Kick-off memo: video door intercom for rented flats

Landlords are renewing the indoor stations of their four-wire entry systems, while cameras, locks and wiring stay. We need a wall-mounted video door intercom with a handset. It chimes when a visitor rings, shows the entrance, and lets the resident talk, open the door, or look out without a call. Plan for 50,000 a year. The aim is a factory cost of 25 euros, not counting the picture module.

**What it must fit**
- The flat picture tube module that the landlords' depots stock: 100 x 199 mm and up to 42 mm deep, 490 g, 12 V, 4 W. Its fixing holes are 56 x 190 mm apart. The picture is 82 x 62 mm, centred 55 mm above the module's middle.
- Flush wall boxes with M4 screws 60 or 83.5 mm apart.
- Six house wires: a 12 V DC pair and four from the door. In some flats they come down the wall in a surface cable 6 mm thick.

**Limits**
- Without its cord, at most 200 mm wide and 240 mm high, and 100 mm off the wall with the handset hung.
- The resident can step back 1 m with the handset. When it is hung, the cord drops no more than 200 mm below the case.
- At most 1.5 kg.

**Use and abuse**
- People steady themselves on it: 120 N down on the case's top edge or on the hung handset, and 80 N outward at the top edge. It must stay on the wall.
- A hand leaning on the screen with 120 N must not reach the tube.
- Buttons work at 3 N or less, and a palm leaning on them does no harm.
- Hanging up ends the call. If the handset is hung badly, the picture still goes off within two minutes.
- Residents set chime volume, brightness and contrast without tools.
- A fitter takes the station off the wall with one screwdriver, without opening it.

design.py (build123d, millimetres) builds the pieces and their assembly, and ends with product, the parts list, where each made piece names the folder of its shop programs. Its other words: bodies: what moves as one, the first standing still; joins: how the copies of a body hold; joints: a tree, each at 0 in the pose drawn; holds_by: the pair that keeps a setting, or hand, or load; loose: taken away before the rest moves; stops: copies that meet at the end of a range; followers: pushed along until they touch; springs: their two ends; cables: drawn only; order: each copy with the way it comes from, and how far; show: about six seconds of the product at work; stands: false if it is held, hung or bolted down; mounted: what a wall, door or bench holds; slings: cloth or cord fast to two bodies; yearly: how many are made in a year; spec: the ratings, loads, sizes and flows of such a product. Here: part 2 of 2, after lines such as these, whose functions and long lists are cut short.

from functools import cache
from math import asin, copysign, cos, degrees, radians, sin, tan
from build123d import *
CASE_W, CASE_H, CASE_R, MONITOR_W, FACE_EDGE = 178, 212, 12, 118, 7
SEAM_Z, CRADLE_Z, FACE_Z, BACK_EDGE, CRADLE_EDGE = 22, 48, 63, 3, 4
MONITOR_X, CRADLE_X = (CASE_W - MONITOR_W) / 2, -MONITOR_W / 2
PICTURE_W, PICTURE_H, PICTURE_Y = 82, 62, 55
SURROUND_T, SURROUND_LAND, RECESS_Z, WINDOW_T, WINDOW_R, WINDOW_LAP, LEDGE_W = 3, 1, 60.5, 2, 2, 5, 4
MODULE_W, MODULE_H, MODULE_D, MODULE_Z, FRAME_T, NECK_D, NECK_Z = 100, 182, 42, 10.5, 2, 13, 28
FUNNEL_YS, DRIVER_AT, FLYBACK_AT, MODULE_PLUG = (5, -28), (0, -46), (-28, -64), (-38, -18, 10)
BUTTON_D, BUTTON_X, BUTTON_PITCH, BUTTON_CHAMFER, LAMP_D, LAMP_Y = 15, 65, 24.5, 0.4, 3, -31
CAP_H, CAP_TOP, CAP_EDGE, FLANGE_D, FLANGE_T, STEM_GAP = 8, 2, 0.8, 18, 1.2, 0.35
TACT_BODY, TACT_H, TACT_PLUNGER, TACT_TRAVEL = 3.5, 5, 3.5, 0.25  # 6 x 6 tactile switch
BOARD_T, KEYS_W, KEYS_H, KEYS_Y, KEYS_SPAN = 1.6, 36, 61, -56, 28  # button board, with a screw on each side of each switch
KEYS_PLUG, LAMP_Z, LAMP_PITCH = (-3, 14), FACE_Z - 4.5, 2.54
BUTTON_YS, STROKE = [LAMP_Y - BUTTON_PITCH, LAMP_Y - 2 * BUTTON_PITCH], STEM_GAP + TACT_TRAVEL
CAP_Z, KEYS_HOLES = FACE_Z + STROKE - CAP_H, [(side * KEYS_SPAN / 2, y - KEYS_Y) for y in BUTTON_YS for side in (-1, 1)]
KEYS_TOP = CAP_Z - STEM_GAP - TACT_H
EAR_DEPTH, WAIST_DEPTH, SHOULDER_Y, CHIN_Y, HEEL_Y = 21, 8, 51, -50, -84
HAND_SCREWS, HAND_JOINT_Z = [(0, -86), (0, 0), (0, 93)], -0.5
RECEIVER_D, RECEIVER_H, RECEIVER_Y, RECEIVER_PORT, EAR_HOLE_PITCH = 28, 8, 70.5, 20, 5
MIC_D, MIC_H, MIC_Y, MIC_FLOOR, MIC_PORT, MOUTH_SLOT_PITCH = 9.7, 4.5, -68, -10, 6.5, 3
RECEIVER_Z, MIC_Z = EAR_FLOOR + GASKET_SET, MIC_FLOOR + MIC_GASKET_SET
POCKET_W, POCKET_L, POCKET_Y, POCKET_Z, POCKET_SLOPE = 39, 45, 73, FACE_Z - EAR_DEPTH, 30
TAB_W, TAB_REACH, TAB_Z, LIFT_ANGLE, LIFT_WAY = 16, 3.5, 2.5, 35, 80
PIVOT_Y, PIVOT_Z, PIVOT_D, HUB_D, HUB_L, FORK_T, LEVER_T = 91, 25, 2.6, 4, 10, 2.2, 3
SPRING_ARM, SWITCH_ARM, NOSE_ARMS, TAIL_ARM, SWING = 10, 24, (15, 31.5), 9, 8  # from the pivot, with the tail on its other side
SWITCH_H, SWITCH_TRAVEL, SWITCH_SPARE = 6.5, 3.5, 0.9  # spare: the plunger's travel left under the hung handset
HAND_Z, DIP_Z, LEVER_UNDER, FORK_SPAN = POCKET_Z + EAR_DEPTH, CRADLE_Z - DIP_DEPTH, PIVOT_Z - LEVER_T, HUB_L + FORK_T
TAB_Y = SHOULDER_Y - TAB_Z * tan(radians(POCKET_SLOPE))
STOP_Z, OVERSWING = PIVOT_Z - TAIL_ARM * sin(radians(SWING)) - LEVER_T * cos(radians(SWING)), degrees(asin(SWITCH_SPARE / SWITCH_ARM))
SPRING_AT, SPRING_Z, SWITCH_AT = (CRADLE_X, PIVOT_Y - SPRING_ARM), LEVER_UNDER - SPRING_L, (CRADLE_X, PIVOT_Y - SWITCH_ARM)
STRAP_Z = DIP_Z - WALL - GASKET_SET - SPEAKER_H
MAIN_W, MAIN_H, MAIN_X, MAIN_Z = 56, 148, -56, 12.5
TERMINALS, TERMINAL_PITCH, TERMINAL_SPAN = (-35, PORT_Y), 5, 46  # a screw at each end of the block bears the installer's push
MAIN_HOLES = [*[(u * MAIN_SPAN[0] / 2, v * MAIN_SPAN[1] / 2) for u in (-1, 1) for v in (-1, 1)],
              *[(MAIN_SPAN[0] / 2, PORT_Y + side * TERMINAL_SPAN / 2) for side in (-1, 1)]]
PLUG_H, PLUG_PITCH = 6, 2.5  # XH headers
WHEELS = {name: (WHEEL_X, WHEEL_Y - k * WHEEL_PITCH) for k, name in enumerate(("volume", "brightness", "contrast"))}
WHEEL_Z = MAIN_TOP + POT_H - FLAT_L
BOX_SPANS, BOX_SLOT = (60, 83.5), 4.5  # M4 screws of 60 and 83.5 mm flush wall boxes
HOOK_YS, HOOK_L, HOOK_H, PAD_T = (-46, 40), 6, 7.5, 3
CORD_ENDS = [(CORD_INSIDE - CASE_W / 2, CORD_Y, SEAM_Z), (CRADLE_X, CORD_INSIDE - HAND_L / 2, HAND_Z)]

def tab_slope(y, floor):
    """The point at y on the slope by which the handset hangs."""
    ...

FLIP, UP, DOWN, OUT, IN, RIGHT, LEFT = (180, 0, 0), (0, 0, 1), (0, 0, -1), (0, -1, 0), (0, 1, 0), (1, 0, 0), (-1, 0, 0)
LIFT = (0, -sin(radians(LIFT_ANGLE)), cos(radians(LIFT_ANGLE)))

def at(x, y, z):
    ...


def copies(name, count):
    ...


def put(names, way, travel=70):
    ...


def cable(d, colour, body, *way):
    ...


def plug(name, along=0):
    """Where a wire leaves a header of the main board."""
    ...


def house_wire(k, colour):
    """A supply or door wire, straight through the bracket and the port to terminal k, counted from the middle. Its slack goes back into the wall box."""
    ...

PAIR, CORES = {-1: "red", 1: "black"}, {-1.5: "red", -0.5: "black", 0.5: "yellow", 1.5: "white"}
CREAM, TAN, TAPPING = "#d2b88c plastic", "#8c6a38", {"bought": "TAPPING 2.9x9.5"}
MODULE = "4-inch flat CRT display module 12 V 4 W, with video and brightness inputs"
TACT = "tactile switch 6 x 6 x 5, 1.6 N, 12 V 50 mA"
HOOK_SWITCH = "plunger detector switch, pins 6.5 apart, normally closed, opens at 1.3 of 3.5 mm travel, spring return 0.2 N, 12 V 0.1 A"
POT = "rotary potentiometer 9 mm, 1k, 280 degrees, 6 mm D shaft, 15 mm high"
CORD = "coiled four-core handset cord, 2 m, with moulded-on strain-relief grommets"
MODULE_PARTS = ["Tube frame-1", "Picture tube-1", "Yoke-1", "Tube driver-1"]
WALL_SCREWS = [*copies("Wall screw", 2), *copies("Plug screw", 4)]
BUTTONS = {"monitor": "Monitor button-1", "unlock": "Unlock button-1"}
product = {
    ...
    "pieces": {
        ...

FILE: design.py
        "Speaker gasket": {"folder": "speaker_gasket", "material": "foam", "finish": "black foam"},
        "Tube frame": {"bought": MODULE, "material": "ABS V0", "finish": "black plastic", "grams": 70},
        "Picture tube": {"bought": MODULE, "material": "glass", "finish": "#34364e paint", "grams": 290},
        "Yoke": {"bought": MODULE, "material": "copper", "finish": "copper", "grams": 50},
        "Tube driver": {"bought": MODULE, "material": "FR4", "finish": "green plastic", "grams": 80},

        "Tactile switch": {"bought": TACT, "finish": "black plastic", "grams": 0.2},
        "Tactile plunger": {"bought": TACT, "finish": "black plastic", "grams": 0.05},
        "Hook switch": {"bought": HOOK_SWITCH, "finish": "black plastic", "grams": 0.4},
        "Hook plunger": {"bought": HOOK_SWITCH, "finish": "white plastic", "grams": 0.05},
        "Potentiometer": {"bought": POT, "finish": "black plastic", "grams": 1},
        "Potentiometer shaft": {"bought": POT, "finish": "white plastic", "grams": 0.2},
        "LED": {"bought": "LED lamp 3 mm red, 2 V 10 mA, long leads", "finish": "#30080a plastic", "grams": 0.2},
        "Speaker": {"bought": "speaker 40 mm, 32 ohm 0.5 W", "finish": "zinc steel", "grams": 14},
        "Receiver": {"bought": "moving-coil receiver capsule 28 mm, 150 ohm", "finish": "black plastic", "grams": 16},
        "Microphone": {"bought": "electret microphone capsule 9.7 x 4.5, 2 to 10 V", "finish": "aluminium", "grams": 0.8},
        "Coiled cord": {"bought": CORD, "material": "PVC-sheathed cord", "finish": f"{TAN} plastic", "grams": 28},
        "Cord grommet": {"bought": CORD, "material": "TPE", "finish": f"{TAN} plastic", "grams": 0.3},
        "Cord sleeve": {"bought": CORD, "material": "TPE", "finish": f"{TAN} plastic", "grams": 0.7},
        **{f"{use} screw": TAPPING for use in ("Handset", "Case", "Main board", "Module", "Button board", "Strap", "Retaining")},
        "Wall screw": {"bought": "ISO7045 M4x20"},
        "Plug screw": {"bought": "TAPPING 3.9x32"},
    },
    "bodies": {
        "case": ["Rear shell-1"],
        "handset": ["Handset back-1", "Handset face-1", "Receiver gasket-1", "Receiver-1", "Microphone gasket-1", "Microphone-1", "Cord sleeve-1", *copies("Handset screw", 3)],
        "lever": ["Hook lever-1"],
        "plunger": ["Hook plunger-1"],
        **{name: [cap] for name, cap in BUTTONS.items()},
        **{f"{name} contact": [f"Tactile plunger-{k}"] for k, name in enumerate(BUTTONS, 1)},
        **{name: [f"Thumbwheel-{k}", f"Potentiometer shaft-{k}"] for k, name in enumerate(WHEELS, 1)},
    },
    "joins": [
        *[[part, "Front shell-1", "glue"] for part in ("Surround-1", "Window-1")],  # double-sided tape, its thickness left out
        *[[part, "Button board-1", "solder"] for part in ("LED-1", *copies("Tactile switch", 2))],
        *[[part, "Main board-1", "solder"] for part in ("Hook switch-1", *copies("Potentiometer", 3))],
        *[[f"Thumbwheel-{k}", f"Potentiometer shaft-{k}", "press"] for k in (1, 2, 3)],
        ["Hook lever-1", "Rear shell-1", "snap"],
    ],
    "joints": [
        {"name": "lift", "type": "slide", "on": "case", "moves": "handset", "at": at(CRADLE_X, *tab_slope(TAB_Y, POCKET_Z)), "axis": LIFT,
         "range": [0, LIFT_WAY], "loose": True},
        {"name": "hook", "type": "hinge", "on": "case", "moves": "lever", "at": at(CRADLE_X, PIVOT_Y, PIVOT_Z), "axis": LEFT, "range": [-OVERSWING, SWING]},
        {"name": "hook contact", "type": "slide", "on": "case", "moves": "plunger", "at": at(*SWITCH_AT, LEVER_UNDER), "axis": OUT,
         "range": [-SWITCH_SPARE, SWITCH_TRAVEL - SWITCH_SPARE]},
        *[{"name": name + part, "type": "slide", "on": "case", "moves": name + part, "at": at(BUTTON_X, y, CAP_Z), "axis": IN, "range": [0, way]}
          for name, y in zip(BUTTONS, BUTTON_YS) for part, way in (("", STROKE), (" contact", TACT_TRAVEL))],
        *[{"name": name, "type": "hinge", "on": "case", "moves": name, "at": at(*WHEELS[name], WHEEL_Z), "axis": OUT, "range": [-140, 140],
           "holds_by": [f"Potentiometer-{k}", f"Potentiometer shaft-{k}"]} for k, name in enumerate(WHEELS, 1)],
    ],
    "stops": [{"joint": "hook", "at": SWING, "between": ["Hook lever-1", "Rear shell-1"]},
              *[{"joint": name, "at": 0, "between": [cap, "Front shell-1"]} for name, cap in BUTTONS.items()]],
    "followers": [
        {"joint": "hook", "between": ["Hook lever-1", "Handset face-1"], "toward": 1},
        {"joint": "hook contact", "between": ["Hook plunger-1", "Hook lever-1"], "toward": 1},
        *[{"joint": f"{name} contact", "between": [f"Tactile plunger-{k}", BUTTONS[name]], "toward": -1} for k, name in enumerate(BUTTONS, 1)],
    ],
    "slings": [["Coiled cord-1", "case", "handset"]],
    "springs": [
        {"copy": "Spring-1", "from": ["case", at(*SPRING_AT, SPRING_Z)], "to": ["lever", at(*SPRING_AT, LEVER_UNDER)]},
        *[{"copy": copy, "from": ["case", at(BUTTON_X, y, KEYS_TOP + TACT_BODY)], "to": [name, at(BUTTON_X, y, CAP_Z + CAP_H - CAP_TOP)]}
          for copy, name, y in zip(copies("Button spring", 2), BUTTONS, BUTTON_YS)],
    ],

    "cables": [
        # The 12 V supply's pair and the door station's four wires
        *[house_wire(k - 2.5, colour) for k, colour in enumerate(("red", "black", "white", "blue", "orange", "yellow"))],
        # Harnesses to the tube module, and with slack for opening the case to the button board and the speaker; their plugs are left out
        *[cable(1, colour, "case", plug("module", k * PLUG_PITCH), ((-21, 2 * k - 28, 28), RIGHT),
                (Vector(MONITOR_X, k * PLUG_PITCH, MODULE_Z) + MODULE_PLUG, IN)) for k, colour in CORES.items()],
        *[cable(1, colour, "case", plug("keys", k * PLUG_PITCH), ((-20, 2 * k - 44, 33), RIGHT), ((MONITOR_X, 2 * k - 22, 54), RIGHT),
                ((72 - 2 * k, -24, 36), IN), ((66 - 2 * k, -33, 27), DOWN),
                (Vector(BUTTON_X - k * PLUG_PITCH, KEYS_Y, KEYS_TOP - BOARD_T - PLUG_H) + KEYS_PLUG, OUT)) for k, colour in CORES.items()],
        *[cable(1, colour, "case", plug("speaker", side * PLUG_PITCH / 2), ((-24 + side, 62, 30), UP), ((-30 - side, 66, 25), DOWN), ((-40 - side, 20, 24), DOWN),
                ((CRADLE_X + 13, 3 * side, STRAP_Z + 4.5), OUT)) for side, colour in PAIR.items()],
        # The coiled cord's four cores run unbroken from their header to the microphone and the receiver; only their ends are drawn
        *[cable(0.9, colour, "case", plug("handset", k * PLUG_PITCH), (Vector(CORD_ENDS[0]) + Vector(0, 0, 1.1).rotate(Axis.X, -90 * k), LEFT))
          for k, colour in CORES.items()],
        *[cable(0.9, colour, "handset", (Vector(CORD_ENDS[1]) + (0.8 * side, 0, -0.8), UP), ((CRADLE_X + 6 * side, HAND_SCREWS[0][1], HAND_Z), UP),
                ((CRADLE_X + 2.5 * side, MIC_Y - 2.5, HAND_Z + MIC_Z + MIC_H), IN)) for side, colour in PAIR.items()],
        *[cable(0.9, colour, "handset", (Vector(CORD_ENDS[1]) + (0.8 * side, 0, 0.8), UP),
                *[((CRADLE_X + 10 * side, y, HAND_Z), UP) for y in (HAND_SCREWS[0][1], SHOULDER_Y)],
                ((CRADLE_X + 10 * side, RECEIVER_Y, HAND_Z + RECEIVER_Z + 5), IN)) for side, colour in ((-1, "yellow"), (1, "white"))],
    ],
    "order": [
        # In the factory. The cord is one piece with its sleeve and grommet, but goes in here with the grommet only
        {"group": "handset", "steps": [
            {"put": ["Handset face-1"]}, put(["Receiver gasket-1", "Microphone gasket-1"], OUT), put(["Receiver-1", "Microphone-1", "Cord sleeve-1"], OUT),
            put(["Handset back-1"], OUT), put(copies("Handset screw", 3), IN)]},
        {"group": "station", "steps": [
            {"put": ["Rear shell-1"]},
            {"group": "main", "steps": [
                {"put": ["Main board-1"]}, put(["Hook switch-1", "Hook plunger-1"], OUT),
                *[put([f"Potentiometer-{k}", f"Potentiometer shaft-{k}"], OUT) for k in (1, 2, 3)], put(copies("Thumbwheel", 3), OUT)]},
            put(["@main"], OUT), put(copies("Main board screw", len(MAIN_HOLES)), OUT),
            put(MODULE_PARTS, OUT), put(copies("Module screw", 4), OUT),
            put(["Spring-1"], OUT), put(["Hook lever-1"], OUT),
            put(["Coiled cord-1", "Cord grommet-1"], OUT),
            {"group": "front", "steps": [
                {"put": ["Front shell-1"]}, put(["Window-1"], OUT), put(["Surround-1"], OUT), put(list(BUTTONS.values()), IN), put(copies("Button spring", 2), IN),
                {"group": "keys", "steps": [
                    {"put": ["Button board-1"]}, put(["LED-1"], OUT), *[put([f"Tactile switch-{k}", f"Tactile plunger-{k}"], OUT) for k in (1, 2)]]},
                put(["@keys"], IN), put(copies("Button board screw", len(KEYS_HOLES)), IN),
                put(["Speaker gasket-1"], IN), put(["Speaker-1"], IN), put(["Speaker strap-1"], IN), put(copies("Strap screw", 2), IN)]},
            put(["@front"], OUT), put(copies("Case screw", 4), IN)]},
        # On site
        {"put": ["Wall bracket-1"]}, put(WALL_SCREWS, OUT),
        {"put": ["@station"], "path": [[0, 0, HOOK_L + 0.5], [0, -40, 0]]}, put(["Retaining screw-1"], DOWN),
        put(["@handset"], LIFT),
    ],
    "show": [
        {"move": {"monitor": STROKE}, "seconds": 0.3}, {"light": True, "seconds": 0.6}, {"move": {"monitor": 0}, "seconds": 0.3},
        {"move": {"lift": LIFT_WAY}, "seconds": 1.5}, {"move": {"brightness": 90}, "seconds": 1},
        {"move": {"unlock": STROKE}, "seconds": 0.4}, {"move": {"unlock": 0}, "seconds": 0.4}, {"move": {"lift": 0}, "seconds": 1.5},
    ],
    "stands": False,
    "mounted": ["Wall bracket-1", *WALL_SCREWS],
    "spec": {"volts": 12, "watts": 7, "grams": 1200, "mates": [["Wall bracket-1", f"holes {span}"] for span in BOX_SPANS],
             "work": [{"drive": name, "by": "finger", "out": f"{name} contact", "travel": TACT_TRAVEL, "newtons": 1.6} for name in BUTTONS],
             # A hand leans on the case, pulls at its top edge or drags the hung handset down; a thumb presses the window, a screwdriver a terminal
             "loads": [{"on": "Front shell-1", "newtons": 150, "way": DOWN, "at": at(MONITOR_X, CASE_H / 2 - 1, FACE_Z - FACE_EDGE)},
                       {"on": "Rear shell-1", "newtons": 100, "way": OUT, "at": at(0, CASE_H / 2 - 5, 0)},
                       {"on": "Handset face-1", "newtons": 150, "way": DOWN, "at": at(CRADLE_X, 0, HAND_Z - WAIST_DEPTH)},
                       {"on": "Window-1", "newtons": 50, "way": IN, "at": at(MONITOR_X, PICTURE_Y, RECESS_Z)},
                       {"on": "Main board-1", "newtons": 40, "way": OUT, "at": at(*TERMINALS, MAIN_Z)}]},
}
